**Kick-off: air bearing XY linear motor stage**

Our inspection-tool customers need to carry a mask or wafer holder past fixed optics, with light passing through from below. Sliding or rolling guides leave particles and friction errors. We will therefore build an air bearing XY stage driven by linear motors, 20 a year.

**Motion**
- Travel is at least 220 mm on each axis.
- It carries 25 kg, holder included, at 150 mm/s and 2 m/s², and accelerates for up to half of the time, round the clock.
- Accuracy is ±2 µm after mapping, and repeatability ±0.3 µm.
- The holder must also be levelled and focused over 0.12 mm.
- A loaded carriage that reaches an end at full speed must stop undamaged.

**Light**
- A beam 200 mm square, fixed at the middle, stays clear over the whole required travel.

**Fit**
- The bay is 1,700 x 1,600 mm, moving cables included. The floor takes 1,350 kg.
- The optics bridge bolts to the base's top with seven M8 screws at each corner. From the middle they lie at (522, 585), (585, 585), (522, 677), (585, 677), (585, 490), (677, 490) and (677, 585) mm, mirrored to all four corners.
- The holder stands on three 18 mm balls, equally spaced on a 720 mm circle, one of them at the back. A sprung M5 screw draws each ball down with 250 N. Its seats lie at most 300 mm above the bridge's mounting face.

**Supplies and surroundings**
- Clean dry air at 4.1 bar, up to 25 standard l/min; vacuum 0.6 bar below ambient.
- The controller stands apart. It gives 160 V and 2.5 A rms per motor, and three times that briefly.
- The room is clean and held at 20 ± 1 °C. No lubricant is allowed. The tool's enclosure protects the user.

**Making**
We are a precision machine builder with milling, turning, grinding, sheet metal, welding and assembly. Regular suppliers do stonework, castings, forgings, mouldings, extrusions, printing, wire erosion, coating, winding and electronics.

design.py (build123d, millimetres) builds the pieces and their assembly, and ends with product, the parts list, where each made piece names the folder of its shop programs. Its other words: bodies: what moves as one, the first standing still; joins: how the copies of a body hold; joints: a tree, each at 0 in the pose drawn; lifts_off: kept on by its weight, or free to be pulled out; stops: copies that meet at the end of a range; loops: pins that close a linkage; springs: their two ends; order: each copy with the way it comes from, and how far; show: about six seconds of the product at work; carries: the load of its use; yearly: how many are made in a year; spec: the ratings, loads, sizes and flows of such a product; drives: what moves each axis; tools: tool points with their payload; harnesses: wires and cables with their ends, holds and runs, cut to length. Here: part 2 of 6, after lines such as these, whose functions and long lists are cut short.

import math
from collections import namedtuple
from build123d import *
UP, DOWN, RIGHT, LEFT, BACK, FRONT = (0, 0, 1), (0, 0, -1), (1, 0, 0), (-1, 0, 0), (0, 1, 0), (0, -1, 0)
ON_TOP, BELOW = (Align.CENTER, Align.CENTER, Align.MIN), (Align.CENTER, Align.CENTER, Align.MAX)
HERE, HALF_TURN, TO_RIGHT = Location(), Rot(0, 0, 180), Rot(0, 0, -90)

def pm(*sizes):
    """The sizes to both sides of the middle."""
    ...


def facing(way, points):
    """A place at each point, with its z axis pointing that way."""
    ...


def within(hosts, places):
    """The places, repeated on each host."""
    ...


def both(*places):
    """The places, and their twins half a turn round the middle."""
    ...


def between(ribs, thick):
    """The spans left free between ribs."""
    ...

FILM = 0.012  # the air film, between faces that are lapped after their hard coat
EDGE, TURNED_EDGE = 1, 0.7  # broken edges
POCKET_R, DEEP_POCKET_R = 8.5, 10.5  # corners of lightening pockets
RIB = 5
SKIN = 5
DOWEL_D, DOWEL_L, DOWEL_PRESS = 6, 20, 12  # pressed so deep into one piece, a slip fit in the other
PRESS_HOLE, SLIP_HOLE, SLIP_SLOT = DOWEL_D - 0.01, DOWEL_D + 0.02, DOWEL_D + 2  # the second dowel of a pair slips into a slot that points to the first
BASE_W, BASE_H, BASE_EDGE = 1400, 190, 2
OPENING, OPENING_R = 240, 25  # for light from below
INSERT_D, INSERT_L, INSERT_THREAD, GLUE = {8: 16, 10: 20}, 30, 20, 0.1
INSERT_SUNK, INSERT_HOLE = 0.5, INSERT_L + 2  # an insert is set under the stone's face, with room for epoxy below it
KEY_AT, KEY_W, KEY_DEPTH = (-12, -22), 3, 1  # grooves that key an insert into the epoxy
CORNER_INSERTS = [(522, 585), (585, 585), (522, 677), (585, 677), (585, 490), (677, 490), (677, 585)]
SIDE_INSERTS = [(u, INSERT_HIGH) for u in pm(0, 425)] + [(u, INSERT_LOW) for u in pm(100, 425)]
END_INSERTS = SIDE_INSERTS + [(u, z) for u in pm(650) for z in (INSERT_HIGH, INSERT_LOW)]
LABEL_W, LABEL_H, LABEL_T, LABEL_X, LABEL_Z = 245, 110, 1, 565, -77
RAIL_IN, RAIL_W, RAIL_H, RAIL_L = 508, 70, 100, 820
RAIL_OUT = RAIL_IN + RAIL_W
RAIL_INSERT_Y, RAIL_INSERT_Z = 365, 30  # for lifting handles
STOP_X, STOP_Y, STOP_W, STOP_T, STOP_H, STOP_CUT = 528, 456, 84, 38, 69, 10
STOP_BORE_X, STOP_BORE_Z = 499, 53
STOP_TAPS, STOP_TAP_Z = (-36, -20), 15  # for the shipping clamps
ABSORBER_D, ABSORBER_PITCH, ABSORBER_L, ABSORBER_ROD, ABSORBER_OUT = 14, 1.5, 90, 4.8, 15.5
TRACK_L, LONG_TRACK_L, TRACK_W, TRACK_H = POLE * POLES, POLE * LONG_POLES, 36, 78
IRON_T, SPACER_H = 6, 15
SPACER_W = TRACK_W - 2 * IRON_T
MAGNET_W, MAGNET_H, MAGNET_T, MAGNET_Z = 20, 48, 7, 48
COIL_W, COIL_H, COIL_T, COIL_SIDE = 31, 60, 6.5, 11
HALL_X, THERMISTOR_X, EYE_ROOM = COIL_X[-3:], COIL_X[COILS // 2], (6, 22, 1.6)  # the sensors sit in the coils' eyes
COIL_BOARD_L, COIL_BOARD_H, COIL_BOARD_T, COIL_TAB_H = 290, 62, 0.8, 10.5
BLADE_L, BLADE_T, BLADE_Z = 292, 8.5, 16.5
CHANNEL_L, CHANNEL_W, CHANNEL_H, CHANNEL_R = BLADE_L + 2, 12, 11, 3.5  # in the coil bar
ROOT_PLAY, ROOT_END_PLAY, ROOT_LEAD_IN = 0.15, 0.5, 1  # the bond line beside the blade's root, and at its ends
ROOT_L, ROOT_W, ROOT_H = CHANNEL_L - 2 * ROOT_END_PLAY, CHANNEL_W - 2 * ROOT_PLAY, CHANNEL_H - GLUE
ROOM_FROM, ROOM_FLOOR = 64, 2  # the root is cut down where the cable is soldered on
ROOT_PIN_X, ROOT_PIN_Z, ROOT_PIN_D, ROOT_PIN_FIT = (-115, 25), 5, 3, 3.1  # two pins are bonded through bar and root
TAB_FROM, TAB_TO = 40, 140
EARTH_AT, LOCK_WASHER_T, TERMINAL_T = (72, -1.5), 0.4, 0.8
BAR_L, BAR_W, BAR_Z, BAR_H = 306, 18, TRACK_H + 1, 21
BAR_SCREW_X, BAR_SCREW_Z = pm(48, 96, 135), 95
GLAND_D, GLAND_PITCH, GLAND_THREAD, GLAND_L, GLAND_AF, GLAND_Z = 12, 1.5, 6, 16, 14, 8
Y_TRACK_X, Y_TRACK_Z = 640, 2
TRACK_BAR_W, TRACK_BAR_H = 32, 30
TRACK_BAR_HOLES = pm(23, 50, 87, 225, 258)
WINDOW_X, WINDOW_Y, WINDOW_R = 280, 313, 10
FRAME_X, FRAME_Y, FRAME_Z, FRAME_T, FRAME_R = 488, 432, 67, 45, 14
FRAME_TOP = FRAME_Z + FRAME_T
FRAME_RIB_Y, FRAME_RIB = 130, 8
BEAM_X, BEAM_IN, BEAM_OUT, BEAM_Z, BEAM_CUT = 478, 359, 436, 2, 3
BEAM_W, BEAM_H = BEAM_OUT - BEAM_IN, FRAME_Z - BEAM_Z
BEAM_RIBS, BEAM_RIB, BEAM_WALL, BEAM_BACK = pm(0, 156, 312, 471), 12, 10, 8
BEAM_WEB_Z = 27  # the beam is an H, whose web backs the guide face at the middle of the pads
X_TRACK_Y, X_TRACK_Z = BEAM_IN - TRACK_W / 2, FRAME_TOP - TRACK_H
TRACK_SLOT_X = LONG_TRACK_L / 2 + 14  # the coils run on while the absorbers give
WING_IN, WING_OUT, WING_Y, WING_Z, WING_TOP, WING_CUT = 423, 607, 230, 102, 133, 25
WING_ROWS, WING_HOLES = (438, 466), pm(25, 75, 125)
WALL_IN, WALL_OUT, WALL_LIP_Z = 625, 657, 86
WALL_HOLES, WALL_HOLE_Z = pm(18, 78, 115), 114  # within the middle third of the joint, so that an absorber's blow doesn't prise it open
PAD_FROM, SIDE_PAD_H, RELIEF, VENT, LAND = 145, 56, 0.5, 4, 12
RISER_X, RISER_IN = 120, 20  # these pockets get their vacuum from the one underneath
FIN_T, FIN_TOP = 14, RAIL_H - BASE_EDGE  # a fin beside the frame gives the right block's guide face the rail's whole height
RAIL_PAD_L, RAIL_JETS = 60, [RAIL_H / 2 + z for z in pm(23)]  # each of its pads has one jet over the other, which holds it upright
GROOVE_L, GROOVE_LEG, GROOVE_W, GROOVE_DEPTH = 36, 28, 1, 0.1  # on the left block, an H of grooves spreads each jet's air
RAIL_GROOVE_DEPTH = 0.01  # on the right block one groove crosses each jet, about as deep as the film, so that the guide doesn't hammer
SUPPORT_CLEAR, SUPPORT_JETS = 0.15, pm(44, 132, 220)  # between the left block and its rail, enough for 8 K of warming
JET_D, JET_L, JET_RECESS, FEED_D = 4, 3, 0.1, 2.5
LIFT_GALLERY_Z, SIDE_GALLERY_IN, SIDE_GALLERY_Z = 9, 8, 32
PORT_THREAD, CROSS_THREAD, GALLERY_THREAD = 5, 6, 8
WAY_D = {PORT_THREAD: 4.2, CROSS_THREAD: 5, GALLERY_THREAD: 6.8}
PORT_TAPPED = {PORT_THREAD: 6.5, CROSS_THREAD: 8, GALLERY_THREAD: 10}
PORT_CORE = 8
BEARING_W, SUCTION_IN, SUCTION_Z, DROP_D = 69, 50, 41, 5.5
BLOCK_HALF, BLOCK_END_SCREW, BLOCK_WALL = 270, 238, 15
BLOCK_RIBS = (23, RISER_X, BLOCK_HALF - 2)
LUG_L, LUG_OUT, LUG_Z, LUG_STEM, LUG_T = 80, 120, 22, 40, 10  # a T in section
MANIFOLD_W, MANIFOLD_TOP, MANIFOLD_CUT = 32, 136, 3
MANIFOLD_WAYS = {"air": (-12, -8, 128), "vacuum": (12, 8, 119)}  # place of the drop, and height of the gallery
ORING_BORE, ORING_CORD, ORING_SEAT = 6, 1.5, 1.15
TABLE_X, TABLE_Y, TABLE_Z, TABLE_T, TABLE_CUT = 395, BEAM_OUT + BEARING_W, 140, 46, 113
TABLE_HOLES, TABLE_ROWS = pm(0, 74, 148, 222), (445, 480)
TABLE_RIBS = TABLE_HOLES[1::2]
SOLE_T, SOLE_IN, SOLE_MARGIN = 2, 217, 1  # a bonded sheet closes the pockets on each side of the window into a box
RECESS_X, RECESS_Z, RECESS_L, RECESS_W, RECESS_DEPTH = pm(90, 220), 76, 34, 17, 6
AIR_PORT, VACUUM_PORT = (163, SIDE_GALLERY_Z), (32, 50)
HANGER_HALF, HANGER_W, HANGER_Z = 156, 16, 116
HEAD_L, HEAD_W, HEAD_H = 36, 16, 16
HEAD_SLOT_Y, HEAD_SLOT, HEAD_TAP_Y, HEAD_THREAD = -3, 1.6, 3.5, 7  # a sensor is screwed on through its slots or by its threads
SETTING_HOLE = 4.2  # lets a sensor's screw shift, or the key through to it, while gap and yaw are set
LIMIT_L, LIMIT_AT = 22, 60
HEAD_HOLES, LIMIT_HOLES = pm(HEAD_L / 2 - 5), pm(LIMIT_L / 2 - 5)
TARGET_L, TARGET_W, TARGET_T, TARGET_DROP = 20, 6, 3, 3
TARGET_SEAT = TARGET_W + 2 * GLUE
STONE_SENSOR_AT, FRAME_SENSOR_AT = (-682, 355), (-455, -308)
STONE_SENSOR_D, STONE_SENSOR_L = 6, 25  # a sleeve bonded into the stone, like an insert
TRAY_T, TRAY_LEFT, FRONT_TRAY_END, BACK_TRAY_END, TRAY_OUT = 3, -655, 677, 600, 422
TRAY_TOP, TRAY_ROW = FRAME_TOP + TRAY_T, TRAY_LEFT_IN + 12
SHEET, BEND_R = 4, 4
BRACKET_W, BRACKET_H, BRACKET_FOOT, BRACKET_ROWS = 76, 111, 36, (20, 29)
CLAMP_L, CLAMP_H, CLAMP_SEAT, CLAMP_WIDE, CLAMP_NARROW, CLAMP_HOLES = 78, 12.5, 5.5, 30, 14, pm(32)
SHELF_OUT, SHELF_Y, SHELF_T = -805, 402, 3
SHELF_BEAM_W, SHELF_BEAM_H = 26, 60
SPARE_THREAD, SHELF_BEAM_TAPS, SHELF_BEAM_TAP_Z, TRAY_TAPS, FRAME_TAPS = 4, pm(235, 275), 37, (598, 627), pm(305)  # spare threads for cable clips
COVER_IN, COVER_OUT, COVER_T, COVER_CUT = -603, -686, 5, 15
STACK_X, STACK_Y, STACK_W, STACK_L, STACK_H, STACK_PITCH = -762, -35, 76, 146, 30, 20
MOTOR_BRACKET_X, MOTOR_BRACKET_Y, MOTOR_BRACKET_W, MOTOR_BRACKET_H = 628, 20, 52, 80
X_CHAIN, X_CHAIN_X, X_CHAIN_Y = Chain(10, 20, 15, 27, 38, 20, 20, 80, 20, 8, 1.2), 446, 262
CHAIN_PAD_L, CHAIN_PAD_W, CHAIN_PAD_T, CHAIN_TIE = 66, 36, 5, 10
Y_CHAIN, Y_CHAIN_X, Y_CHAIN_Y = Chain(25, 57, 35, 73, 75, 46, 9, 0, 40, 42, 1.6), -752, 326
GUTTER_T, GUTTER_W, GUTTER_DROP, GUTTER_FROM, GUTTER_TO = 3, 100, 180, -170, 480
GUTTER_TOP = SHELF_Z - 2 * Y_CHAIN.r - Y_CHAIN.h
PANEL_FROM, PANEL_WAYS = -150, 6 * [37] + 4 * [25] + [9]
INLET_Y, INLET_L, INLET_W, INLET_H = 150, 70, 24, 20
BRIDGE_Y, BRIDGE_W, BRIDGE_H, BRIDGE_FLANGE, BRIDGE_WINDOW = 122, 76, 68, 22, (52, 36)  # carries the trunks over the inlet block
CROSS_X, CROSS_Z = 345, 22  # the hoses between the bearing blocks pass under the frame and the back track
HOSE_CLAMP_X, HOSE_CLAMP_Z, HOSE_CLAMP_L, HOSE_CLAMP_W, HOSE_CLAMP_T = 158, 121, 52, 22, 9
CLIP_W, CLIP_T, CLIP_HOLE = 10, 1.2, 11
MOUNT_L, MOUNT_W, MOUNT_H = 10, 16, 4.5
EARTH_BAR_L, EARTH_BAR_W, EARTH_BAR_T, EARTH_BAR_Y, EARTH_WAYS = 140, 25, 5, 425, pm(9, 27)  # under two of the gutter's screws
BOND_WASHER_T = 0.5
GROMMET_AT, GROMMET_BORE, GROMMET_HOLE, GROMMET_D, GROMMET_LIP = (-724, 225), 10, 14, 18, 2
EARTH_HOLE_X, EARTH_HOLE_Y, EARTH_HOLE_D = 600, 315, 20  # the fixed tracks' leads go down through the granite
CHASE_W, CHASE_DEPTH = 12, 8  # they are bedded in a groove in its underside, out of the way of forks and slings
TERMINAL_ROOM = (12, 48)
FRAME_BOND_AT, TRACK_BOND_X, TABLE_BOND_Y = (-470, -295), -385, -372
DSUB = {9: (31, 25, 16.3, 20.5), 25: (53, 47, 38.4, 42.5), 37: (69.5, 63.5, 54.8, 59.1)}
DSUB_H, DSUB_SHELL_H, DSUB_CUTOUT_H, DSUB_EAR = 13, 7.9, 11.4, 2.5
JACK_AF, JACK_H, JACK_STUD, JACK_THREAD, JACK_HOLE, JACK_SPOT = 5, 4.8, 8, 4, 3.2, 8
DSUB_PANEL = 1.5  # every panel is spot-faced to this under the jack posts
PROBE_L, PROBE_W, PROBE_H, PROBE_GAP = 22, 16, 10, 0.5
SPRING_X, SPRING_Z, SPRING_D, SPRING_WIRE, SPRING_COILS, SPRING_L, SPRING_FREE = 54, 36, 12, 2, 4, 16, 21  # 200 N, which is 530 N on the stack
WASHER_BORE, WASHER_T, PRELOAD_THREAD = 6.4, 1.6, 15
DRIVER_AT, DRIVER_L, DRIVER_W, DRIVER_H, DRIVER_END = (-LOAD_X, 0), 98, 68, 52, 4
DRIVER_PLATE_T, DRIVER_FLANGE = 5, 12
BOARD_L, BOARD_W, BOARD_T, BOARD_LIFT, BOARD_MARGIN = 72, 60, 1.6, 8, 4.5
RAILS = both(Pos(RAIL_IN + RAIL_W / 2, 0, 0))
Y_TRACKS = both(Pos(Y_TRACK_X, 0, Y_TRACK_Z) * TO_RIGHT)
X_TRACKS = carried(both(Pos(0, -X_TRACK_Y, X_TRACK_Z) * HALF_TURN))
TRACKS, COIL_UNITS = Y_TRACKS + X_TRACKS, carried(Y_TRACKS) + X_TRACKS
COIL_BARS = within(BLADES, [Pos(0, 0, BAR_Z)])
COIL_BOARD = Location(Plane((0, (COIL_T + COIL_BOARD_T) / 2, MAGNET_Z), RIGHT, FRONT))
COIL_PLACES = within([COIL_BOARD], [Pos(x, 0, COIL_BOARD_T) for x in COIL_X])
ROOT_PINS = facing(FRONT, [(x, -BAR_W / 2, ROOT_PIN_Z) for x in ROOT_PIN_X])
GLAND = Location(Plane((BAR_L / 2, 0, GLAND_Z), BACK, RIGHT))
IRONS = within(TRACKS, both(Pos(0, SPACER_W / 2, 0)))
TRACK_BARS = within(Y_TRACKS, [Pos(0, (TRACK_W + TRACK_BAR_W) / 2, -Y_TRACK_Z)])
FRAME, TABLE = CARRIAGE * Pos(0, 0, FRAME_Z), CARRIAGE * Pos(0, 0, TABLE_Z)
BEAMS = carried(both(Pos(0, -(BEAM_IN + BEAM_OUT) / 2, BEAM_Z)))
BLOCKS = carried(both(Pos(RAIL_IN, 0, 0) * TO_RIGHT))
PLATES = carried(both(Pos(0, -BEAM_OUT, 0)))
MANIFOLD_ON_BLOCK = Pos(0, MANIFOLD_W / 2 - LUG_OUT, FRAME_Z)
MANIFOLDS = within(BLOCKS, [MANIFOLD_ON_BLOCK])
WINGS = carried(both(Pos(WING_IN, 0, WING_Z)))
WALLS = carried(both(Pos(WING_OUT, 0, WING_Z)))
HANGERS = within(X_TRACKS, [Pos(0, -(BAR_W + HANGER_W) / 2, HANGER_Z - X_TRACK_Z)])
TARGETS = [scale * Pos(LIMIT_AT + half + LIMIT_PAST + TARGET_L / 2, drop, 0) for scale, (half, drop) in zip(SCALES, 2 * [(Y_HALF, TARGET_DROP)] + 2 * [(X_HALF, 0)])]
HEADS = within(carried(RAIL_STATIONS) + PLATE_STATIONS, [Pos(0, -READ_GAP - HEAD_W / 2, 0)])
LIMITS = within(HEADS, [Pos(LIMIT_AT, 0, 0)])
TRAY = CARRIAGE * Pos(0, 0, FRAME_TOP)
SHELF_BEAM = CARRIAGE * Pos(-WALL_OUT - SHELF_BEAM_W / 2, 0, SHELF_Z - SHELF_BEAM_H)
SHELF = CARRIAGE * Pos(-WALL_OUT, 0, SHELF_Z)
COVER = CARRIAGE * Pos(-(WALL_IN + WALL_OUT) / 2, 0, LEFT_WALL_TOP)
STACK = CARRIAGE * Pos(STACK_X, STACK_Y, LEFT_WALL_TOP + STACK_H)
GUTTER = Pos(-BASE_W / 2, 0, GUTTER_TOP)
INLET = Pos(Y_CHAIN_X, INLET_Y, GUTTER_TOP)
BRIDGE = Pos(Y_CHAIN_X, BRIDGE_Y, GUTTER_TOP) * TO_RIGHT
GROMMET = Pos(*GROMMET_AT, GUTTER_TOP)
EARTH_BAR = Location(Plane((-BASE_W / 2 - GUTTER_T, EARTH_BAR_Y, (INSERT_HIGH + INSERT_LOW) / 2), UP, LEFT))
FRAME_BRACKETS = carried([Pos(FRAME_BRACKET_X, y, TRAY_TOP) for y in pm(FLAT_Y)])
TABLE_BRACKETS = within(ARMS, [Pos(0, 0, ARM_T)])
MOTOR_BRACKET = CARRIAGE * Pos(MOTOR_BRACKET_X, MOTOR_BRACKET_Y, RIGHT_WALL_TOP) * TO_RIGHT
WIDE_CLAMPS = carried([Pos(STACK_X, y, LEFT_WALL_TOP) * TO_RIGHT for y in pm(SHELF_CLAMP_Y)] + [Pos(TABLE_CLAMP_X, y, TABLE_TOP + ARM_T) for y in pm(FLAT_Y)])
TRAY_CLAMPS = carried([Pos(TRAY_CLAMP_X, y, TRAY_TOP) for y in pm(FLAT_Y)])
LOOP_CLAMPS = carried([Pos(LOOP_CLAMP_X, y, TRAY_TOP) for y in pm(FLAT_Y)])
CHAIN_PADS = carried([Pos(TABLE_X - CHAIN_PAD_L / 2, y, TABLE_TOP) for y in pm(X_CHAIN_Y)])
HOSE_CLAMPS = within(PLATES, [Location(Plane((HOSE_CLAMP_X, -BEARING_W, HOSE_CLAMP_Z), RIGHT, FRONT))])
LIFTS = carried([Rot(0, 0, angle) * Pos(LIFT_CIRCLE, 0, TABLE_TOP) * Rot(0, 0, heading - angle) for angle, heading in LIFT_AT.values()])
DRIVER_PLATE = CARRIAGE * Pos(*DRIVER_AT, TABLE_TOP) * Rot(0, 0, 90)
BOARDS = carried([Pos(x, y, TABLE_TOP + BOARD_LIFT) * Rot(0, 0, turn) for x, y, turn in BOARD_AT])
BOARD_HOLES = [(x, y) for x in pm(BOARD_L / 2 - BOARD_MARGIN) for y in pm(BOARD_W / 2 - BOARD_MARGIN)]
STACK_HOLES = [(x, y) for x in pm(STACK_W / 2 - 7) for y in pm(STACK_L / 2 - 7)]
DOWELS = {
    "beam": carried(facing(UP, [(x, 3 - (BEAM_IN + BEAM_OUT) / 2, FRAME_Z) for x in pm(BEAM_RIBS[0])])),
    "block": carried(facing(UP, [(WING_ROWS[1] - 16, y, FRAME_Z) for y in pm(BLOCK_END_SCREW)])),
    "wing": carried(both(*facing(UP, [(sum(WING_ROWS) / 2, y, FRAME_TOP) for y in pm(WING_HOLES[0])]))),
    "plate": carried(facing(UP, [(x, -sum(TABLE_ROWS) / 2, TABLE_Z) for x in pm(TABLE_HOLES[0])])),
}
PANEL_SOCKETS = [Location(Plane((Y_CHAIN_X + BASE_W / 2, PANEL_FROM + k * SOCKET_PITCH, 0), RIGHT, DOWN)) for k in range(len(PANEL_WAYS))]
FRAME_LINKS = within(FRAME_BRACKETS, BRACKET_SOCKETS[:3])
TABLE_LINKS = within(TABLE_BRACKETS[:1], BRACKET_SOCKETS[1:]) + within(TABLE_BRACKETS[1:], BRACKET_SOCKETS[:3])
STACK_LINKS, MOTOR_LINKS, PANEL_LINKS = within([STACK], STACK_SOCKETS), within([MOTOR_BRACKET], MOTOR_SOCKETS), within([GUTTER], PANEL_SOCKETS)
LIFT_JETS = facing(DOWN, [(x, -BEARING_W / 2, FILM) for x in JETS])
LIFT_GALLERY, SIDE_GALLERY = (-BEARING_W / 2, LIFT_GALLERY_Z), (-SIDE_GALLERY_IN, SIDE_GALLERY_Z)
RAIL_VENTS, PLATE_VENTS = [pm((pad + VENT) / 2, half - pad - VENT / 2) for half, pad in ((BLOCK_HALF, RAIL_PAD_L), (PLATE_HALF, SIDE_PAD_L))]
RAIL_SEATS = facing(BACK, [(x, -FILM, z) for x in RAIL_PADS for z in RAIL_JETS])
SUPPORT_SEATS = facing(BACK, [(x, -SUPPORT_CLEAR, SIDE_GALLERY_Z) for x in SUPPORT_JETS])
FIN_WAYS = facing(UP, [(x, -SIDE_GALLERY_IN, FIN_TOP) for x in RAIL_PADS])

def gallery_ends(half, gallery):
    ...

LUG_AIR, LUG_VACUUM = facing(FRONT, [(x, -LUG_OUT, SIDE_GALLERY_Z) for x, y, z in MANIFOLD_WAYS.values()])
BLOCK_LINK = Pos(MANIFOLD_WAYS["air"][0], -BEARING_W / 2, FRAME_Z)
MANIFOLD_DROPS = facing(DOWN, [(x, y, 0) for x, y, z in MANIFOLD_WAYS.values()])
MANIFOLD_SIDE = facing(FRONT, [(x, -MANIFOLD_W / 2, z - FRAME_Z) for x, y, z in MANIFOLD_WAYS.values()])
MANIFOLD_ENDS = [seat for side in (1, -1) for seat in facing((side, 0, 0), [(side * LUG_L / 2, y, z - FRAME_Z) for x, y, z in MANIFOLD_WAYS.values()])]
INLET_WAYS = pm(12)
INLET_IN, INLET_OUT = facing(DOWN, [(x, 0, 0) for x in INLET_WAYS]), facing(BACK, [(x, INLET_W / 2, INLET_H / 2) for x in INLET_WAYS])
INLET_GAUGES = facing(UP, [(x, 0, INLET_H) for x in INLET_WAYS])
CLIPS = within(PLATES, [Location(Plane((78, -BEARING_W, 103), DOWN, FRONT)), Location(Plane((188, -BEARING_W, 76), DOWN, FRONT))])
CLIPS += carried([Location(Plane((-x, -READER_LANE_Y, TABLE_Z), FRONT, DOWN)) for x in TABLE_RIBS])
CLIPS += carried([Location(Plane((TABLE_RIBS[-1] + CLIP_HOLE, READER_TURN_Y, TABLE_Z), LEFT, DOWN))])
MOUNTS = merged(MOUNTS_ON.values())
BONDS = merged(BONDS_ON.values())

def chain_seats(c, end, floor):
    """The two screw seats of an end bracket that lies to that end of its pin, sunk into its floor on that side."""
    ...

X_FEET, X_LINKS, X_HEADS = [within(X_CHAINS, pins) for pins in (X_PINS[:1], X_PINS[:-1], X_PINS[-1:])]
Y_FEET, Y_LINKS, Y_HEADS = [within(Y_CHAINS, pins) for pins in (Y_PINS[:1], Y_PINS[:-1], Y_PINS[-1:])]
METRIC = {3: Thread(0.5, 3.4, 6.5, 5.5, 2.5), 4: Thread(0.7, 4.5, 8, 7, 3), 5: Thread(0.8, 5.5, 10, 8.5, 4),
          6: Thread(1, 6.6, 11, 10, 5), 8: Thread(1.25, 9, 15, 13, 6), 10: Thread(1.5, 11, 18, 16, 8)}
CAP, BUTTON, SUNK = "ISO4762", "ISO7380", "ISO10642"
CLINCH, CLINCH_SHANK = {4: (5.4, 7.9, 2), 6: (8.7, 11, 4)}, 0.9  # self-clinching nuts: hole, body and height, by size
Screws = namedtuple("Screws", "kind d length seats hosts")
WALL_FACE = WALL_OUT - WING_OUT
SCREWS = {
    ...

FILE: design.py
    "Iron screw": Screws(SUNK, 5, 16, facing(BACK, [(x, IRON_T, SPACER_H / 2) for x in pm(110, 298)]), IRONS),  # class 10.9: the magnets draw the irons together with 3.4 kN, which puts 4.5 kN on each
    "Track screw": Screws(SUNK, 5, 45, facing(FRONT, [(x, -TRACK_W / 2, SPACER_H / 2) for x in pm(65, 185, 270)]), TRACKS),
    "Beam screw": Screws(CAP, 6, 50, facing(UP, [(x, y, FRAME_T - 7) for x in BEAM_RIBS for y in pm(BEAM_IN + 16, BEAM_OUT - 24)]), [FRAME]),
    "Block screw": Screws(CAP, 6, 50, facing(UP, [(x, y, FRAME_T - 7) for x in pm(WING_ROWS[1]) for y in pm(BLOCK_END_SCREW)]), [FRAME]),
    "Short wing screw": Screws(CAP, 6, 25, facing(UP, [(WING_ROWS[0] - WING_IN, y, WING_TOP - WING_Z - 7) for y in WING_HOLES]), WINGS),
    "Long wing screw": Screws(CAP, 6, 70, facing(UP, [(WING_ROWS[1] - WING_IN, y, WING_TOP - WING_Z - 7) for y in WING_HOLES]), WINGS),
    "Wall screw": Screws(CAP, 6, 55, facing(RIGHT, [(WALL_FACE - 10, y, WALL_HOLE_Z - WING_Z) for y in WALL_HOLES]), WALLS),  # class 12.9, drawn to 9 kN; a blow of 4 kN asks 3.3 of each
    "Coil screw": Screws(CAP, 4, 12, facing(RIGHT, [(WALL_FACE - 4.5, y, Y_TRACK_Z + BAR_SCREW_Z - WING_Z) for y in BAR_SCREW_X]), WALLS),
    "Table coil screw": Screws(CAP, 4, 20, facing(FRONT, [(x, 4.5 - HANGER_W / 2, X_TRACK_Z + BAR_SCREW_Z - HANGER_Z) for x in BAR_SCREW_X]), HANGERS),
    "Earth screw": Screws(BUTTON, 3, 6, facing(DOWN, [(*EARTH_AT, CHANNEL_H - LOCK_WASHER_T - TERMINAL_T)]), COIL_BARS),  # over a ring terminal
    "Bonding screw": Screws(BUTTON, 4, 6, [Pos(0, 0, BOND_WASHER_T + TERMINAL_T)], list(BONDS.values())),
    "Hanger screw": Screws(CAP, 5, 25, facing(DOWN, [(x, 0, 8) for x in TABLE_RIBS]), HANGERS),
    "Manifold screw": Screws(CAP, 5, 20, within([MANIFOLD_ON_BLOCK], facing(DOWN, [(x, 0, -LUG_T) for x in pm(LUG_L / 2 - 10)])), BLOCKS),
    "Table screw": Screws(CAP, 6, 50, facing(UP, [(x, y, TABLE_T - 7) for x in TABLE_HOLES for y in pm(*TABLE_ROWS)]), [TABLE]),
    "Sensor bar screw": Screws(CAP, 5, 12, facing(FRONT, [(x, RECESS_DEPTH - BEARING_W, RECESS_Z) for x in RECESS_X]), PLATES),
    "Head screw": Screws(CAP, 3, 20, facing(UP, [(x, HEAD_SLOT_Y, HEAD_H - 3) for x in HEAD_HOLES]), HEADS[2:]),
    "Limit screw": Screws(CAP, 3, 20, facing(UP, [(x, HEAD_SLOT_Y, HEAD_H - 3) for x in LIMIT_HOLES]), LIMITS[2:]),
    "Wing sensor screw": Screws(CAP, 3, 30, facing(DOWN, [(x, HEAD_TAP_Y, WING_Z + 7 - WING_TOP) for x in HEAD_HOLES + [LIMIT_AT + x for x in LIMIT_HOLES]]), HEADS[:2]),
    "Tray screw": Screws(BUTTON, 4, 8, facing(UP, [(x, y, TRAY_T) for x in (-440, -385, -235, -80, 80, 235, 365, 436) for y in pm(TRAY_OUT - 8)]
                                              + [(x, y, TRAY_T) for x in (-440, 436, 471) for y in pm(TRAY_ROW)]), [TRAY]),
    "Shelf beam screw": Screws(CAP, 5, 16, facing(LEFT, [(SHELF_BEAM_W / 2 - SKIN, y, SHELF_BEAM_H / 2) for y in pm(50, 152)]), [SHELF_BEAM]),
    "Shelf screw": Screws(BUTTON, 4, 10, facing(UP, [(-SHELF_BEAM_W / 2, y, SHELF_T) for y in pm(185, 310)]), [SHELF]),
    "Cover screw": Screws(SUNK, 4, 12, facing(UP, [(0, y, COVER_T) for y in pm(0, 25, 50, 75, 150)]), [COVER]),
    "Stack screw": Screws(BUTTON, 4, 40, facing(UP, [(x, y, SHEET) for x, y in STACK_HOLES]), [STACK]),
    "Frame bracket screw": Screws(BUTTON, 4, 10, facing(UP, [(x, y, SHEET) for x in BRACKET_ROWS for y in pm(28)]), FRAME_BRACKETS),
    "Table bracket screw": Screws(BUTTON, 4, 12, facing(UP, [(x, y, SHEET) for x in BRACKET_ROWS for y in pm(28)]), TABLE_BRACKETS),
    "Motor bracket screw": Screws(BUTTON, 4, 10, facing(UP, [(x, (WALL_IN + WALL_OUT) / 2 - MOTOR_BRACKET_X, SHEET) for x in BRACKET_ROWS]), [MOTOR_BRACKET]),
    "Clamp screw": Screws(CAP, 4, 12, facing(UP, [(0, y, CLAMP_SEAT) for y in CLAMP_HOLES]), TRAY_CLAMPS + WIDE_CLAMPS),
    "Loop clamp screw": Screws(CAP, 4, 16, facing(UP, [(0, y, CLAMP_SEAT) for y in CLAMP_HOLES]), LOOP_CLAMPS),
    "Hose clamp screw": Screws(CAP, 4, 12, facing(UP, [(x, 0, HOSE_CLAMP_T - 4) for x in pm(HOSE_CLAMP_L / 2 - 8)]), HOSE_CLAMPS),
    "Clip screw": Screws(BUTTON, 4, 8, facing(UP, [(CLIP_HOLE, 0, 2 * CLIP_T)]), CLIPS),
    "Mount screw": Screws(SUNK, 3, 6, [Pos(0, 0, MOUNT_H - 1.5)], list(MOUNTS.values())),
    "Chain screw": Screws(BUTTON, 3, 10, chain_seats(X_CHAIN, -1, -1), X_FEET),
    "Chain head screw": Screws(BUTTON, 3, 6, chain_seats(X_CHAIN, 1, 1), X_HEADS),
    "Chain pad screw": Screws(SUNK, 4, 10, facing(UP, [(x, 0, CHAIN_PAD_T) for x in (8, 25)]), CHAIN_PADS),
    "Main chain screw": Screws(BUTTON, 6, 10, chain_seats(Y_CHAIN, -1, -1), Y_FEET),
    "Main head screw": Screws(BUTTON, 6, 10, chain_seats(Y_CHAIN, 1, -1), Y_HEADS),
    "Gutter screw": Screws(CAP, 10, 20, facing(LEFT, [(-GUTTER_T - EARTH_BAR_T * (u == EARTH_BAR_Y), u, z - GUTTER_TOP) for u, z in SIDE_INSERTS if GUTTER_FROM < u < GUTTER_TO]), [GUTTER]),
    "Inlet screw": Screws(BUTTON, 4, 10, facing(DOWN, [(Y_CHAIN_X + BASE_W / 2 + x, INLET_Y, -GUTTER_T) for x in pm(INLET_L / 2 - 6)]), [GUTTER]),
    "Bridge screw": Screws(BUTTON, 4, 10, facing(UP, [(BRIDGE_FLANGE - 7, y, GUTTER_T) for y in pm(BRIDGE_W / 2 - 10)]), [BRIDGE]),
    "Lift screw": Screws(CAP, 5, 20, facing(UP, [(x, 0, 12) for x in (26, 74)]), LIFTS),
    "Preload screw": Screws(CAP, 6, 45, [Pos(SPRING_X, 0, SPRING_Z + SPRING_L + WASHER_T)], LIFTS),
    "Probe screw": Screws(CAP, 3, 12, facing(UP, [(x, 0, PROBE_H - 3.5) for x in pm(PROBE_L / 2 - 4)]), LIFTS),
    "Driver plate screw": Screws(BUTTON, 4, 10, facing(UP, [(x, y, DRIVER_PLATE_T) for x in pm(DRIVER_L / 2 - 10) for y in pm((DRIVER_W + DRIVER_FLANGE) / 2 - 1)]), [DRIVER_PLATE]),
    "Driver screw": Screws(SUNK, 4, 10, facing(DOWN, [(x, 0, 0) for x in pm(35)]), [DRIVER_PLATE]),
    "Board screw": Screws(BUTTON, 3, 16, facing(UP, [(x, y, BOARD_T) for x, y in BOARD_HOLES]), BOARDS),
}


def screw_places(name):
    return within(SCREWS[name].hosts, SCREWS[name].seats)


def nuts_under(name, grip):
    """Clinch nuts on the far face of what these screws hold together."""
    return within(screw_places(name), [Pos(0, 0, -grip) * Rot(180, 0, 0)])


def jack_posts(links, ways):
    return within(links, [Pos(x, 0, DSUB_PANEL) for x in pm(DSUB[ways][1] / 2)])


JACK_POSTS = {"Jack post": jack_posts(STACK_LINKS + FRAME_LINKS + TABLE_LINKS, 37), "Motor jack post": jack_posts(MOTOR_LINKS, 25),
              "Panel jack post": [post for link, ways in zip(PANEL_LINKS, PANEL_WAYS) for post in jack_posts([link], ways)]}
CLINCH_NUTS = {"Bracket nut": nuts_under("Frame bracket screw", SHEET + TRAY_T), "Stack nut": nuts_under("Stack screw", SHEET + STACK_H + SHELF_T),
               "Clamp nut": nuts_under("Clamp screw", CLAMP_SEAT + TRAY_T), "Bridge nut": nuts_under("Bridge screw", 2 * GUTTER_T),
               "Chain nut": nuts_under("Main chain screw", Y_CHAIN.seat + GUTTER_T) + nuts_under("Main head screw", Y_CHAIN.seat + SHELF_T)}
TOP_INSERTS = [Pos(sx * x, sy * y, 0) for sx in (-1, 1) for sy in (-1, 1) for x, y in CORNER_INSERTS]
TOP_INSERTS += [Pos(at.position.X, at.position.Y, 0) for name in ("Rail screw", "Stop screw", "Track bar screw") for at in screw_places(name)]
EDGE_INSERTS = both(*facing(FRONT, [(u, -BASE_W / 2, z) for u, z in END_INSERTS]), *facing(RIGHT, [(BASE_W / 2, u, z) for u, z in SIDE_INSERTS]))
RAIL_INSERTS = both(*facing(RIGHT, [(RAIL_OUT, y, RAIL_INSERT_Z) for y in pm(RAIL_INSERT_Y)]))


# Features that many pieces share; each works on the part being built
def own(place, places):
    """Places in the stage, as the piece at that place sees them."""
    return within([place.inverse()], places)


def drill(mouths, d, depth):
    with Locations(*mouths):
        Cylinder(d / 2, depth, align=BELOW, mode=Mode.SUBTRACT)


def tap(mouths, d, depth):
    """Tapped holes, with the core hole three pitches deeper."""
    drill(mouths, d, depth)
    drill(mouths, d - METRIC[d].pitch, depth + 3 * METRIC[d].pitch)


def tapped_for(place, *names):
    """The tapped holes that these screws need in the piece at that place."""
    for name in names:
        tap(own(place, screw_places(name)), SCREWS[name].d, SCREWS[name].length + 2)


def tapped_for_mounts(place, *heights):
    """The tapped holes of the tie mounts that stand on faces at these heights."""
    screws = SCREWS["Mount screw"]
    tap(own(place, within([mount for mount in screws.hosts if round(mount.position.Z) in heights], screws.seats)), screws.d, screws.length + 2)


def clear_for(name, sunk=0, place=None):
    """Clearance holes under these screws' heads, counterbored by sunk; with place, in the piece that stands there."""
    screws = SCREWS[name]
    seats, thread = own(place, screw_places(name)) if place else screws.seats, METRIC[screws.d]
    drill(seats, thread.clear, screws.length)
    with Locations(*seats):
        if sunk:
            Cylinder(thread.bore / 2, sunk, align=ON_TOP, mode=Mode.SUBTRACT)
        if screws.kind == SUNK:
            Cone(screws.d / 2, 1.12 * screws.d, 0.62 * screws.d, align=BELOW, mode=Mode.SUBTRACT)


def clinched_for(place, nuts, d=4):
    """The holes of these clinch nuts in the sheet at that place."""
    drill(own(place, nuts), CLINCH[d][0], TRAY_T)


def dowelled(place, pressed=(), slipped=()):
    """Reamed holes for the dowels of these joints in the piece at that place; where they slip in, a hole and a slot."""
    depth = DOWEL_L - DOWEL_PRESS + 2
    for joint in pressed:
        drill(own(place, DOWELS[joint]), PRESS_HOLE, DOWEL_PRESS + 2)
    for joint in slipped:
        first, second = [dowel.position for dowel in own(place, DOWELS[joint][:2])]
        drill(facing(DOWN, [first]), SLIP_HOLE, depth)
        with BuildSketch(Plane(second, second - first, UP)) as slot:
            SlotOverall(SLIP_SLOT, SLIP_HOLE)
        extrude(slot.sketch, depth, mode=Mode.SUBTRACT)


def magnet_seats(places):
    """Slots in which limit magnets are glued."""
    with BuildSketch(*map(Plane, places)) as slots:
        SlotCenterToCenter(TARGET_L, TARGET_SEAT)
    extrude(slots.sketch, -TARGET_T, mode=Mode.SUBTRACT)


def port(mouths, depth, d=PORT_THREAD):
    """Tapped ports, drilled on at their core size as air ways."""
    drill(mouths, d, PORT_TAPPED[d])
    drill(mouths, WAY_D[d], depth)


def cells(plane, columns, rows, r=POCKET_R):
    """A sketch of pockets, one for each span of columns in each span of rows."""
    with BuildSketch(plane) as sketch:
        for x0, x1 in columns:
            for y0, y1 in rows:
                with Locations(((x0 + x1) / 2, (y0 + y1) / 2)):
                    RectangleRounded(abs(x1 - x0), abs(y1 - y0), r)
    return sketch.sketch


def twice(*spans):
    """The spans, and their mirror images."""
    return [(side * a, side * b) for a, b in spans for side in (-1, 1)]


def angle_section(plane, foot, leg, t, r):
    """A sketch of a bent angle: its heel at the origin, its foot along x and its leg along y."""
    with BuildSketch(plane) as sketch:
        Polygon((0, 0), (foot, 0), (foot, t), (t, t), (t, leg), (0, leg), align=None)
        fillet(sketch.vertices().sort_by_distance((t, t, 0))[0], r)
        fillet(sketch.vertices().sort_by_distance((0, 0, 0))[0], r + t)
    return sketch.sketch


def socket_holes(sockets, ways, t):
    """D-subminiature cut-outs, with two spot-faced holes for the jack posts."""
    flange, spacing, shell, cutout = DSUB[ways]
    with BuildSketch(*[Plane(socket) for socket in sockets]) as sketch:
        RectangleRounded(cutout, DSUB_CUTOUT_H, 2)
        with Locations(*[(x, 0) for x in pm(spacing / 2)]):
            Circle(JACK_HOLE / 2)
    extrude(sketch.sketch, t, mode=Mode.SUBTRACT)
    with Locations(*jack_posts(sockets, ways)):
        Cylinder(JACK_SPOT / 2, t - DSUB_PANEL, align=ON_TOP, mode=Mode.SUBTRACT)


def jet_seats(seats, gallery, half):
    """Seats for restrictors, and the gallery that feeds them."""
    port(gallery_ends(half, gallery), half, GALLERY_THREAD)
    drill(seats, JET_D + 0.05, JET_L + JET_RECESS)
    drill(seats, FEED_D, SIDE_GALLERY_IN + 0.5)


def lift_face(half, suction_x):
    """The underside: a pad at each end and a vented vacuum pocket between them."""
    with Locations(*[(x, 0, 0) for x in pm(PAD_FROM - VENT / 2)]):
        Box(VENT, BEARING_W, VENT, align=(Align.CENTER, Align.MAX, Align.CENTER), mode=Mode.SUBTRACT)
    extrude(cells(Plane.XY, [pm(PAD_FROM - VENT - LAND)], [(LAND - BEARING_W, -LAND)]), RELIEF, mode=Mode.SUBTRACT)
    jet_seats(LIFT_JETS, LIFT_GALLERY, half)
    drill(facing(DOWN, [(suction_x, -SUCTION_IN, 0)]), DROP_D, VACUUM_PORT[1])


def jet_grooves(seats):
    """An H of shallow grooves round each of these jets in an upright face."""
    with BuildSketch(*[Plane(seat.position, RIGHT, BACK) for seat in seats]) as grooves:
        Rectangle(GROOVE_L, GROOVE_W)
        with Locations(*[(x, 0) for x in pm(GROOVE_L / 2)]):
            SlotCenterToCenter(GROOVE_LEG, GROOVE_W, rotation=90)
    extrude(grooves.sketch, -GROOVE_DEPTH, mode=Mode.SUBTRACT)


def guide_face(half, vents, seats, low, high):
    """The face that runs on a guide between these heights: three pads and two vented vacuum pockets."""
    with Locations(*[(x, 0, 0) for x in vents]):
        Box(VENT, VENT, TABLE_Z, align=ON_TOP, mode=Mode.SUBTRACT)
    extrude(cells(Plane.XZ, between(vents, VENT + 2 * LAND)[::2], [(low + LAND, high - LAND)]), RELIEF, mode=Mode.SUBTRACT)
    jet_seats(seats, SIDE_GALLERY, half)
    drill(facing(DOWN, [(x, -RISER_IN, 0) for x in pm(RISER_X)]), DROP_D, SUCTION_Z + DROP_D)
    drill(facing(BACK, [(x, 0, SUCTION_Z) for x in pm(RISER_X)]), WAY_D[PORT_THREAD], RISER_IN + DROP_D)


def keyholes(place, top, depth):
    """Holes from that height down, through which a key reaches the screws of the table's read heads."""
    drill(own(place, [Pos(seat.position.X, seat.position.Y, top) for seat in screw_places("Head screw")]), SETTING_HOLE, depth)


# Fixed pieces
def make_base():
    with BuildPart() as base:
        Box(BASE_W, BASE_W, BASE_H, align=BELOW)
        chamfer(base.edges(), BASE_EDGE)
        with BuildSketch():
            RectangleRounded(OPENING, OPENING, OPENING_R)
        extrude(amount=-BASE_H, mode=Mode.SUBTRACT)
        drill(TOP_INSERTS, INSERT_D[8], INSERT_HOLE)
        drill(EDGE_INSERTS, INSERT_D[10], INSERT_HOLE)
        drill([Pos(*STONE_SENSOR_AT, 0)], STONE_SENSOR_D, STONE_SENSOR_L + 2)
        drill([Pos(x, EARTH_HOLE_Y, 0) for x in pm(EARTH_HOLE_X)], EARTH_HOLE_D, BASE_H)
        with Locations((EARTH_HOLE_X, EARTH_HOLE_Y, -BASE_H)):
            Box(BASE_W, CHASE_W, CHASE_DEPTH, align=(Align.MAX, Align.CENTER, Align.MIN), mode=Mode.SUBTRACT)
    return base.part


def insert(d):
    r = INSERT_D[d] / 2 - GLUE
    with BuildPart() as part:
        Cylinder(r, INSERT_L, align=BELOW)
        chamfer(part.edges().filter_by(GeomType.CIRCLE), TURNED_EDGE)
        with BuildSketch(Plane.XZ):
            with Locations(*[(r, z) for z in KEY_AT]):
                Rectangle(2 * KEY_DEPTH, KEY_W)
        revolve(axis=Axis.Z, mode=Mode.SUBTRACT)
        tap([HERE], d, INSERT_THREAD)
    return part.part


def make_top_insert():
    return insert(8)


def make_side_insert():
    return insert(10)


def make_stone_sensor():
    with BuildPart() as sleeve:
        Cylinder(STONE_SENSOR_D / 2 - GLUE, STONE_SENSOR_L, align=BELOW)
    return sleeve.part


def make_name_plate():
    with BuildPart() as plate:
        with BuildSketch():
            RectangleRounded(LABEL_W, LABEL_H, 1.5)
        extrude(amount=LABEL_T)
    return plate.part


def make_rail():
    with BuildPart() as rail:
        Box(RAIL_W, RAIL_L, RAIL_H, align=ON_TOP)
        chamfer(rail.edges(), BASE_EDGE)  # the one at the foot vents the corner between two films
        clear_for("Rail screw", sunk=15)
        drill(own(RAILS[0], RAIL_INSERTS), INSERT_D[8], INSERT_HOLE)
        magnet_seats(own(RAILS[0], TARGETS[:1]))
    return rail.part


def make_stop_block():
    with BuildPart() as block:
        with BuildSketch(Plane.XZ) as face:
            Rectangle(STOP_W, STOP_H, align=(Align.CENTER, Align.MIN))
            chamfer(face.vertices().group_by(Axis.Y)[-1], STOP_CUT)
            with Locations((STOP_BORE_X - STOP_X, STOP_BORE_Z)):
                Circle(ABSORBER_D / 2, mode=Mode.SUBTRACT)
        extrude(amount=STOP_T / 2, both=True)
        clear_for("Stop screw", sunk=14)
        tap([mouth for side in (-1, 1) for mouth in facing((0, side, 0), [(x, side * STOP_T / 2, STOP_TAP_Z) for x in STOP_TAPS])], 4, 8)
    return block.part


def make_track_bar():
    with BuildPart() as bar:
        Box(TRACK_L, TRACK_BAR_W, TRACK_BAR_H, align=ON_TOP)
        chamfer(bar.edges().group_by(Axis.Z)[-1], EDGE)
        clear_for("Track bar screw", sunk=9)
        tapped_for(TRACK_BARS[0], "Track screw")
        tap(facing(UP, [(x, 0, TRACK_BAR_H) for x in TRACK_BAR_HOLES]), 6, 12)
    return bar.part


def make_gutter():  # carries the main chain and the supply panel
    with BuildPart() as gutter:
        extrude(angle_section(Plane((0, GUTTER_TO, 0), LEFT, FRONT), GUTTER_W, GUTTER_DROP, GUTTER_T, GUTTER_T + 1), GUTTER_TO - GUTTER_FROM)
        clear_for("Gutter screw")
        clear_for("Inlet screw")
        tapped_for(GUTTER, "Mount screw")
        clinched_for(GUTTER, CLINCH_NUTS["Bridge nut"])
        clinched_for(GUTTER, CLINCH_NUTS["Chain nut"], 6)
        for socket, ways in zip(PANEL_SOCKETS, PANEL_WAYS):
            socket_holes([socket], ways, GUTTER_T)
        drill(own(GUTTER, [INLET * Pos(x, 0, 0) for x in INLET_WAYS]), 16, GUTTER_T)
        drill(own(GUTTER, [GROMMET]), GROMMET_HOLE, GUTTER_T)
    return gutter.part


def make_cable_bridge():
    with BuildPart() as bridge:
        for heel in (Plane.XZ, Plane((GUTTER_T, 0, BRIDGE_H), LEFT, FRONT)):
            extrude(angle_section(heel, BRIDGE_FLANGE, BRIDGE_H / 2, GUTTER_T, GUTTER_T + 1), BRIDGE_W / 2, both=True)
        with BuildSketch(Plane.YZ):
            with Locations((0, BRIDGE_H / 2)):
                RectangleRounded(*BRIDGE_WINDOW, 6)
        extrude(amount=GUTTER_T, mode=Mode.SUBTRACT)
        clear_for("Bridge screw")
        tapped_for_mounts(BRIDGE, GUTTER_TOP + BRIDGE_H)
    return bridge.part


def make_earth_bar():
    with BuildPart() as bar:
        with BuildSketch():
            RectangleRounded(EARTH_BAR_L, EARTH_BAR_W, 3)
        extrude(amount=EARTH_BAR_T)
        clear_for("Gutter screw", place=EARTH_BAR)
        tapped_for(EARTH_BAR, "Bonding screw")
    return bar.part


def make_inlet_block():
    with BuildPart() as block:
        Box(INLET_L, INLET_W, INLET_H, align=ON_TOP)
        port(INLET_IN + INLET_GAUGES, INLET_H / 2)
        port(INLET_OUT, PORT_CORE)
        drill(INLET_OUT, FEED_D + 1, INLET_W / 2)
        tapped_for(INLET, "Inlet screw")
    return block.part

# Linear motor
def track_iron(length):
    with BuildPart() as iron:
        Box(length, IRON_T, TRACK_H, align=(Align.CENTER, Align.MIN, Align.MIN))
        clear_for("Iron screw")
        clear_for("Track screw", place=IRONS[1])
    return iron.part


def make_track_iron():
    return track_iron(TRACK_L)


def make_long_track_iron():
    return track_iron(LONG_TRACK_L)


def track_spacer(length, tracks):
    with BuildPart() as spacer:
        Box(length, SPACER_W, SPACER_H, align=ON_TOP)
        drill(within([Pos(0, SPACER_W / 2, 0)], SCREWS["Iron screw"].seats), SCREWS["Iron screw"].d, TRACK_W)
        clear_for("Track screw")
        for track in tracks:
            tapped_for(track, "Bonding screw")
    return spacer.part


def make_track_spacer():
    return track_spacer(TRACK_L, Y_TRACKS)


def make_long_track_spacer():
    return track_spacer(LONG_TRACK_L, X_TRACKS)


def make_magnet():  # magnetised through its thickness; the poles alternate along the track and attract across the gap
    with BuildPart() as magnet:
        Box(MAGNET_W, MAGNET_T, MAGNET_H, align=(Align.CENTER, Align.MAX, Align.CENTER))
    return magnet.part


def make_coil():
    with BuildPart() as coil:
        with BuildSketch():
            RectangleRounded(COIL_W, COIL_H, COIL_SIDE + 2)
            RectangleRounded(COIL_W - 2 * COIL_SIDE, COIL_H - 2 * COIL_SIDE, 2, mode=Mode.SUBTRACT)
        extrude(amount=COIL_T)
    return coil.part


def make_coil_board():  # carries the coils, links them in star, and holds three Hall sensors and a thermistor
    with BuildPart() as board:
        with BuildSketch() as outline:
            Rectangle(COIL_BOARD_L, COIL_BOARD_H)
            with Locations((TAB_FROM, COIL_BOARD_H / 2)):
                Rectangle(TAB_TO - TAB_FROM, COIL_TAB_H, align=(Align.MIN, Align.MIN))
            fillet(outline.vertices(), 1)
        extrude(amount=COIL_BOARD_T)
    return board.part


def blade_core():
    """The coil board with its coils and sensors, as it lies in the mould."""
    board, coil = make_coil_board(), make_coil()
    with BuildPart() as core:
        with Locations(COIL_BOARD):
            add(board)
            with Locations(*[(x, 0, COIL_BOARD_T) for x in (THERMISTOR_X, *HALL_X)]):
                Box(*EYE_ROOM, align=ON_TOP)
        with Locations(*COIL_PLACES):
            add(coil)
    return core.part


def make_coil_potting():  # while the root's epoxy cures, a jig holds the blade true to the bar's side within 0.1
    core = blade_core()
    with BuildPart() as blade:
        with Locations((0, 0, BLADE_Z)):
            Box(BLADE_L, BLADE_T, BAR_Z - BLADE_Z, align=ON_TOP)
        extrude(cells(Plane.XY.offset(BAR_Z), [pm(ROOT_L / 2)], [pm(ROOT_W / 2)], CHANNEL_R), ROOT_H)
        chamfer(blade.edges().group_by(Axis.Z)[-1], ROOT_LEAD_IN)
        drill(within([Pos(0, 0, BAR_Z)], ROOT_PINS), METRIC[ROOT_PIN_D].clear, BAR_W)
        with Locations((ROOM_FROM, 0, BAR_Z + ROOM_FLOOR)):
            Box(BLADE_L, ROOT_W, ROOT_H, align=(Align.MIN, Align.CENTER, Align.MIN), mode=Mode.SUBTRACT)
        add(core, mode=Mode.SUBTRACT)
    return blade.part


def make_coil_bar():
    with BuildPart() as bar:
        Box(BAR_L, BAR_W, BAR_H, align=ON_TOP)
        extrude(cells(Plane.XY, [pm(CHANNEL_L / 2)], [pm(CHANNEL_W / 2)], CHANNEL_R), CHANNEL_H, mode=Mode.SUBTRACT)
        drill(ROOT_PINS, ROOT_PIN_FIT, BAR_W)
        drill(facing(FRONT, [(x, -BAR_W / 2, BAR_SCREW_Z - BAR_Z) for x in BAR_SCREW_X]), SCREWS["Coil screw"].d, BAR_W)
        drill([GLAND], GLAND_D, GLAND_THREAD + 2)
        drill([GLAND], GLAND_D - GLAND_PITCH, GLAND_THREAD + 5)
        tapped_for(COIL_BARS[0], "Earth screw")
    return bar.part


def make_coil_hanger():
    with BuildPart() as hanger:
        Box(2 * HANGER_HALF, HANGER_W, TABLE_Z - HANGER_Z, align=ON_TOP)
        clear_for("Table coil screw", sunk=4.5)
        clear_for("Hanger screw", sunk=8)
    return hanger.part


# Lower frame
def make_lower_frame():
    shaft = RAIL_IN - LUG_OUT - 2  # the manifolds stand up through the frame
    land = FRAME_RIB_Y + FRAME_RIB / 2
    outer_rows = twice((land, BLOCK_END_SCREW - 8), (BLOCK_END_SCREW + 8, WINDOW_Y + 4))
    with BuildPart() as frame:
        with BuildSketch():
            RectangleRounded(2 * FRAME_X, 2 * FRAME_Y, FRAME_R)
            RectangleRounded(2 * WINDOW_X, 2 * WINDOW_Y, WINDOW_R, mode=Mode.SUBTRACT)
        extrude(amount=FRAME_T)
        chamfer(frame.edges().group_by(Axis.Z)[-1], EDGE)
        for columns, rows in (([pm(TRACK_SLOT_X)], twice((BEAM_IN - TRACK_W - 1, BEAM_IN + 0.5))),
                              (twice((shaft, WING_IN - 1)), [(-LUG_L / 2 - 4, LUG_L / 2 + 4)])):
            extrude(cells(Plane.XY, columns, rows, 5.5), FRAME_T, mode=Mode.SUBTRACT)
        for columns, rows in ((between(BEAM_RIBS, BEAM_RIB + 2), twice((BEAM_IN + RIB, FRAME_Y - RIB))),  # lightening
                              (twice((WINDOW_X + RIB, shaft - RIB)), twice((RIB / 2, land - FRAME_RIB))),
                              (twice((shaft, WING_ROWS[0] - 7)), twice((LUG_L / 2 + 9, land - RIB))),
                              (twice((WINDOW_X + RIB, FRAME_X - RIB)), outer_rows),
                              (twice((WING_ROWS[0] - 2, FRAME_X - RIB)), between(WING_HOLES, BEAM_RIB)),
                              (twice((TRACK_SLOT_X + RIB, FRAME_X - RIB)), twice((WINDOW_Y + 9, BEAM_IN - RIB)))):
            extrude(cells(Plane.XY, columns, rows), FRAME_T - SKIN, mode=Mode.SUBTRACT)
        tap(facing(UP, [(x, 0, FRAME_T) for x in FRAME_TAPS]), SPARE_THREAD, SKIN)
        clear_for("Beam screw", sunk=7)
        clear_for("Block screw", sunk=7)
        clear_for("Long wing screw", place=FRAME)
        tapped_for(FRAME, "Short wing screw", "Tray screw", "Loop clamp screw", "Chain screw", "Bonding screw")
        tapped_for_mounts(FRAME, FRAME_Z, FRAME_TOP, TRAY_TOP)
        dowelled(FRAME, ["wing"], ["beam", "block"])
        magnet_seats(own(FRAME, TARGETS[2:]))
    return frame.part


def make_frame_sole():  # closes a corner of the lower frame into a box, so that the rail's push doesn't twist it
    x0, x1, x2, x3 = WINDOW_X + SOLE_MARGIN, TRACK_SLOT_X + SOLE_MARGIN, RAIL_IN - BEARING_W - SOLE_MARGIN, FRAME_X - SOLE_MARGIN
    y0, y1, y2, y3 = BLOCK_END_SCREW - FRAME_RIB + SOLE_MARGIN, BLOCK_HALF + SOLE_MARGIN, BEAM_IN - TRACK_W - 2 * SOLE_MARGIN, BEAM_IN - SOLE_MARGIN
    with BuildPart() as sole:
        with BuildSketch() as plan:
            Polygon((x0, y0), (x2, y0), (x2, y1), (x3, y1), (x3, y3), (x1, y3), (x1, y2), (x0, y2), align=None)
            for x, room in ((CROSS_X, (MOUNT_W + 3, MOUNT_L + 4)), (-TRACK_BOND_X, TERMINAL_ROOM)):  # round a tie mount and an earth terminal
                with Locations((x, BLOCK_END_SCREW)):
                    Rectangle(*room, mode=Mode.SUBTRACT)
            fillet(plan.vertices(), 3)
        extrude(amount=SOLE_T)
    return sole.part


def make_guide_beam():
    with BuildPart() as beam:
        Box(2 * BEAM_X, BEAM_W, BEAM_H, align=ON_TOP)
        chamfer(beam.edges().filter_by(Axis.X).group_by(Axis.Z)[-1].sort_by(Axis.Y)[0], BEAM_CUT)
        web, inside = BEAM_WEB_Z - BEAM_Z, [(BEAM_WALL - BEAM_W / 2, BEAM_W / 2 - BEAM_BACK)]
        extrude(cells(Plane.XY.offset(web + SKIN), between(BEAM_RIBS, BEAM_RIB), inside), BEAM_H, mode=Mode.SUBTRACT)
        extrude(cells(Plane.XY, between(BEAM_RIBS, RIB), inside), web, mode=Mode.SUBTRACT)
        tapped_for(BEAMS[0], "Beam screw", "Track screw")
        tapped_for_mounts(BEAMS[1], CROSS_Z)
        dowelled(BEAMS[0], ["beam"])
    return beam.part


def frame_block(clear):
    """A block that carries one side of the lower frame, so far clear of its rail; its lug takes the hoses and a manifold."""
    with Locations((0, -clear, FILM)):
        Box(2 * BLOCK_HALF, BEARING_W - clear, FRAME_Z - FILM, align=(Align.CENTER, Align.MAX, Align.MIN))
    with Locations((0, -BEARING_W, LUG_Z)):
        Box(LUG_L, LUG_OUT - BEARING_W, FRAME_Z - LUG_Z, align=(Align.CENTER, Align.MAX, Align.MIN))
    extrude(cells(Plane.XY, twice((LUG_STEM / 2, LUG_L)), [(-2 * LUG_OUT, -BEARING_W)]), FRAME_Z - LUG_T, mode=Mode.SUBTRACT)
    pockets = cells(Plane.XZ.offset(BEARING_W), twice(*between(BLOCK_RIBS, BEAM_RIB)), [(BLOCK_WALL, FRAME_Z - 13)], DEEP_POCKET_R)
    extrude(pockets, BLOCK_WALL - BEARING_W, mode=Mode.SUBTRACT)
    lift_face(BLOCK_HALF, MANIFOLD_WAYS["vacuum"][0])
    port([LUG_AIR], LUG_OUT - SIDE_GALLERY_IN - 1, GALLERY_THREAD)
    port([LUG_VACUUM], LUG_OUT - SUCTION_IN + DROP_D, GALLERY_THREAD)
    port([BLOCK_LINK], FRAME_Z - LIFT_GALLERY_Z - 1, CROSS_THREAD)
    drill([MANIFOLD_ON_BLOCK * Pos(x, y, 0) for x, y, z in MANIFOLD_WAYS.values()], FEED_D + 1, FRAME_Z - SIDE_GALLERY_Z)
    clear_for("Manifold screw")
    tapped_for(BLOCKS[0], "Long wing screw", "Block screw")


def make_bearing_block():
    with BuildPart() as block:
        frame_block(FILM)
        with Locations((0, -FILM, FRAME_Z)):
            Box(2 * BLOCK_HALF, FIN_T - FILM, FIN_TOP - FRAME_Z, align=(Align.CENTER, Align.MAX, Align.MIN))
        port(FIN_WAYS, FIN_TOP - RAIL_JETS[0] + FEED_D)
        guide_face(BLOCK_HALF, RAIL_VENTS, RAIL_SEATS, BASE_EDGE, FIN_TOP)
        with Locations(*[seat.position for seat in RAIL_SEATS]):
            Box(GROOVE_L, RAIL_GROOVE_DEPTH, GROOVE_W, align=(Align.CENTER, Align.MAX, Align.CENTER), mode=Mode.SUBTRACT)
        dowelled(BLOCKS[0], ["block"])
    return block.part


def make_support_block():
    with BuildPart() as block:
        frame_block(SUPPORT_CLEAR)
        jet_seats(SUPPORT_SEATS, SIDE_GALLERY, BLOCK_HALF)
        jet_grooves(SUPPORT_SEATS)
    return block.part


def make_manifold():
    with BuildPart() as manifold:
        Box(LUG_L, MANIFOLD_W, MANIFOLD_TOP - FRAME_Z, align=ON_TOP)
        chamfer(manifold.edges().filter_by(Axis.X).group_by(Axis.Z)[-1], MANIFOLD_CUT)
        for side, drop, (x, y, z) in zip(MANIFOLD_SIDE, MANIFOLD_DROPS, MANIFOLD_WAYS.values()):
            drill([drop], DROP_D, z - FRAME_Z + DROP_D / 2)
            port([side], MANIFOLD_W / 2 + y)
        port(MANIFOLD_ENDS, LUG_L / 2)
        drill(MANIFOLD_DROPS, ORING_BORE + 2 * ORING_CORD, ORING_SEAT)
        tapped_for(MANIFOLDS[0], "Manifold screw")
    return manifold.part
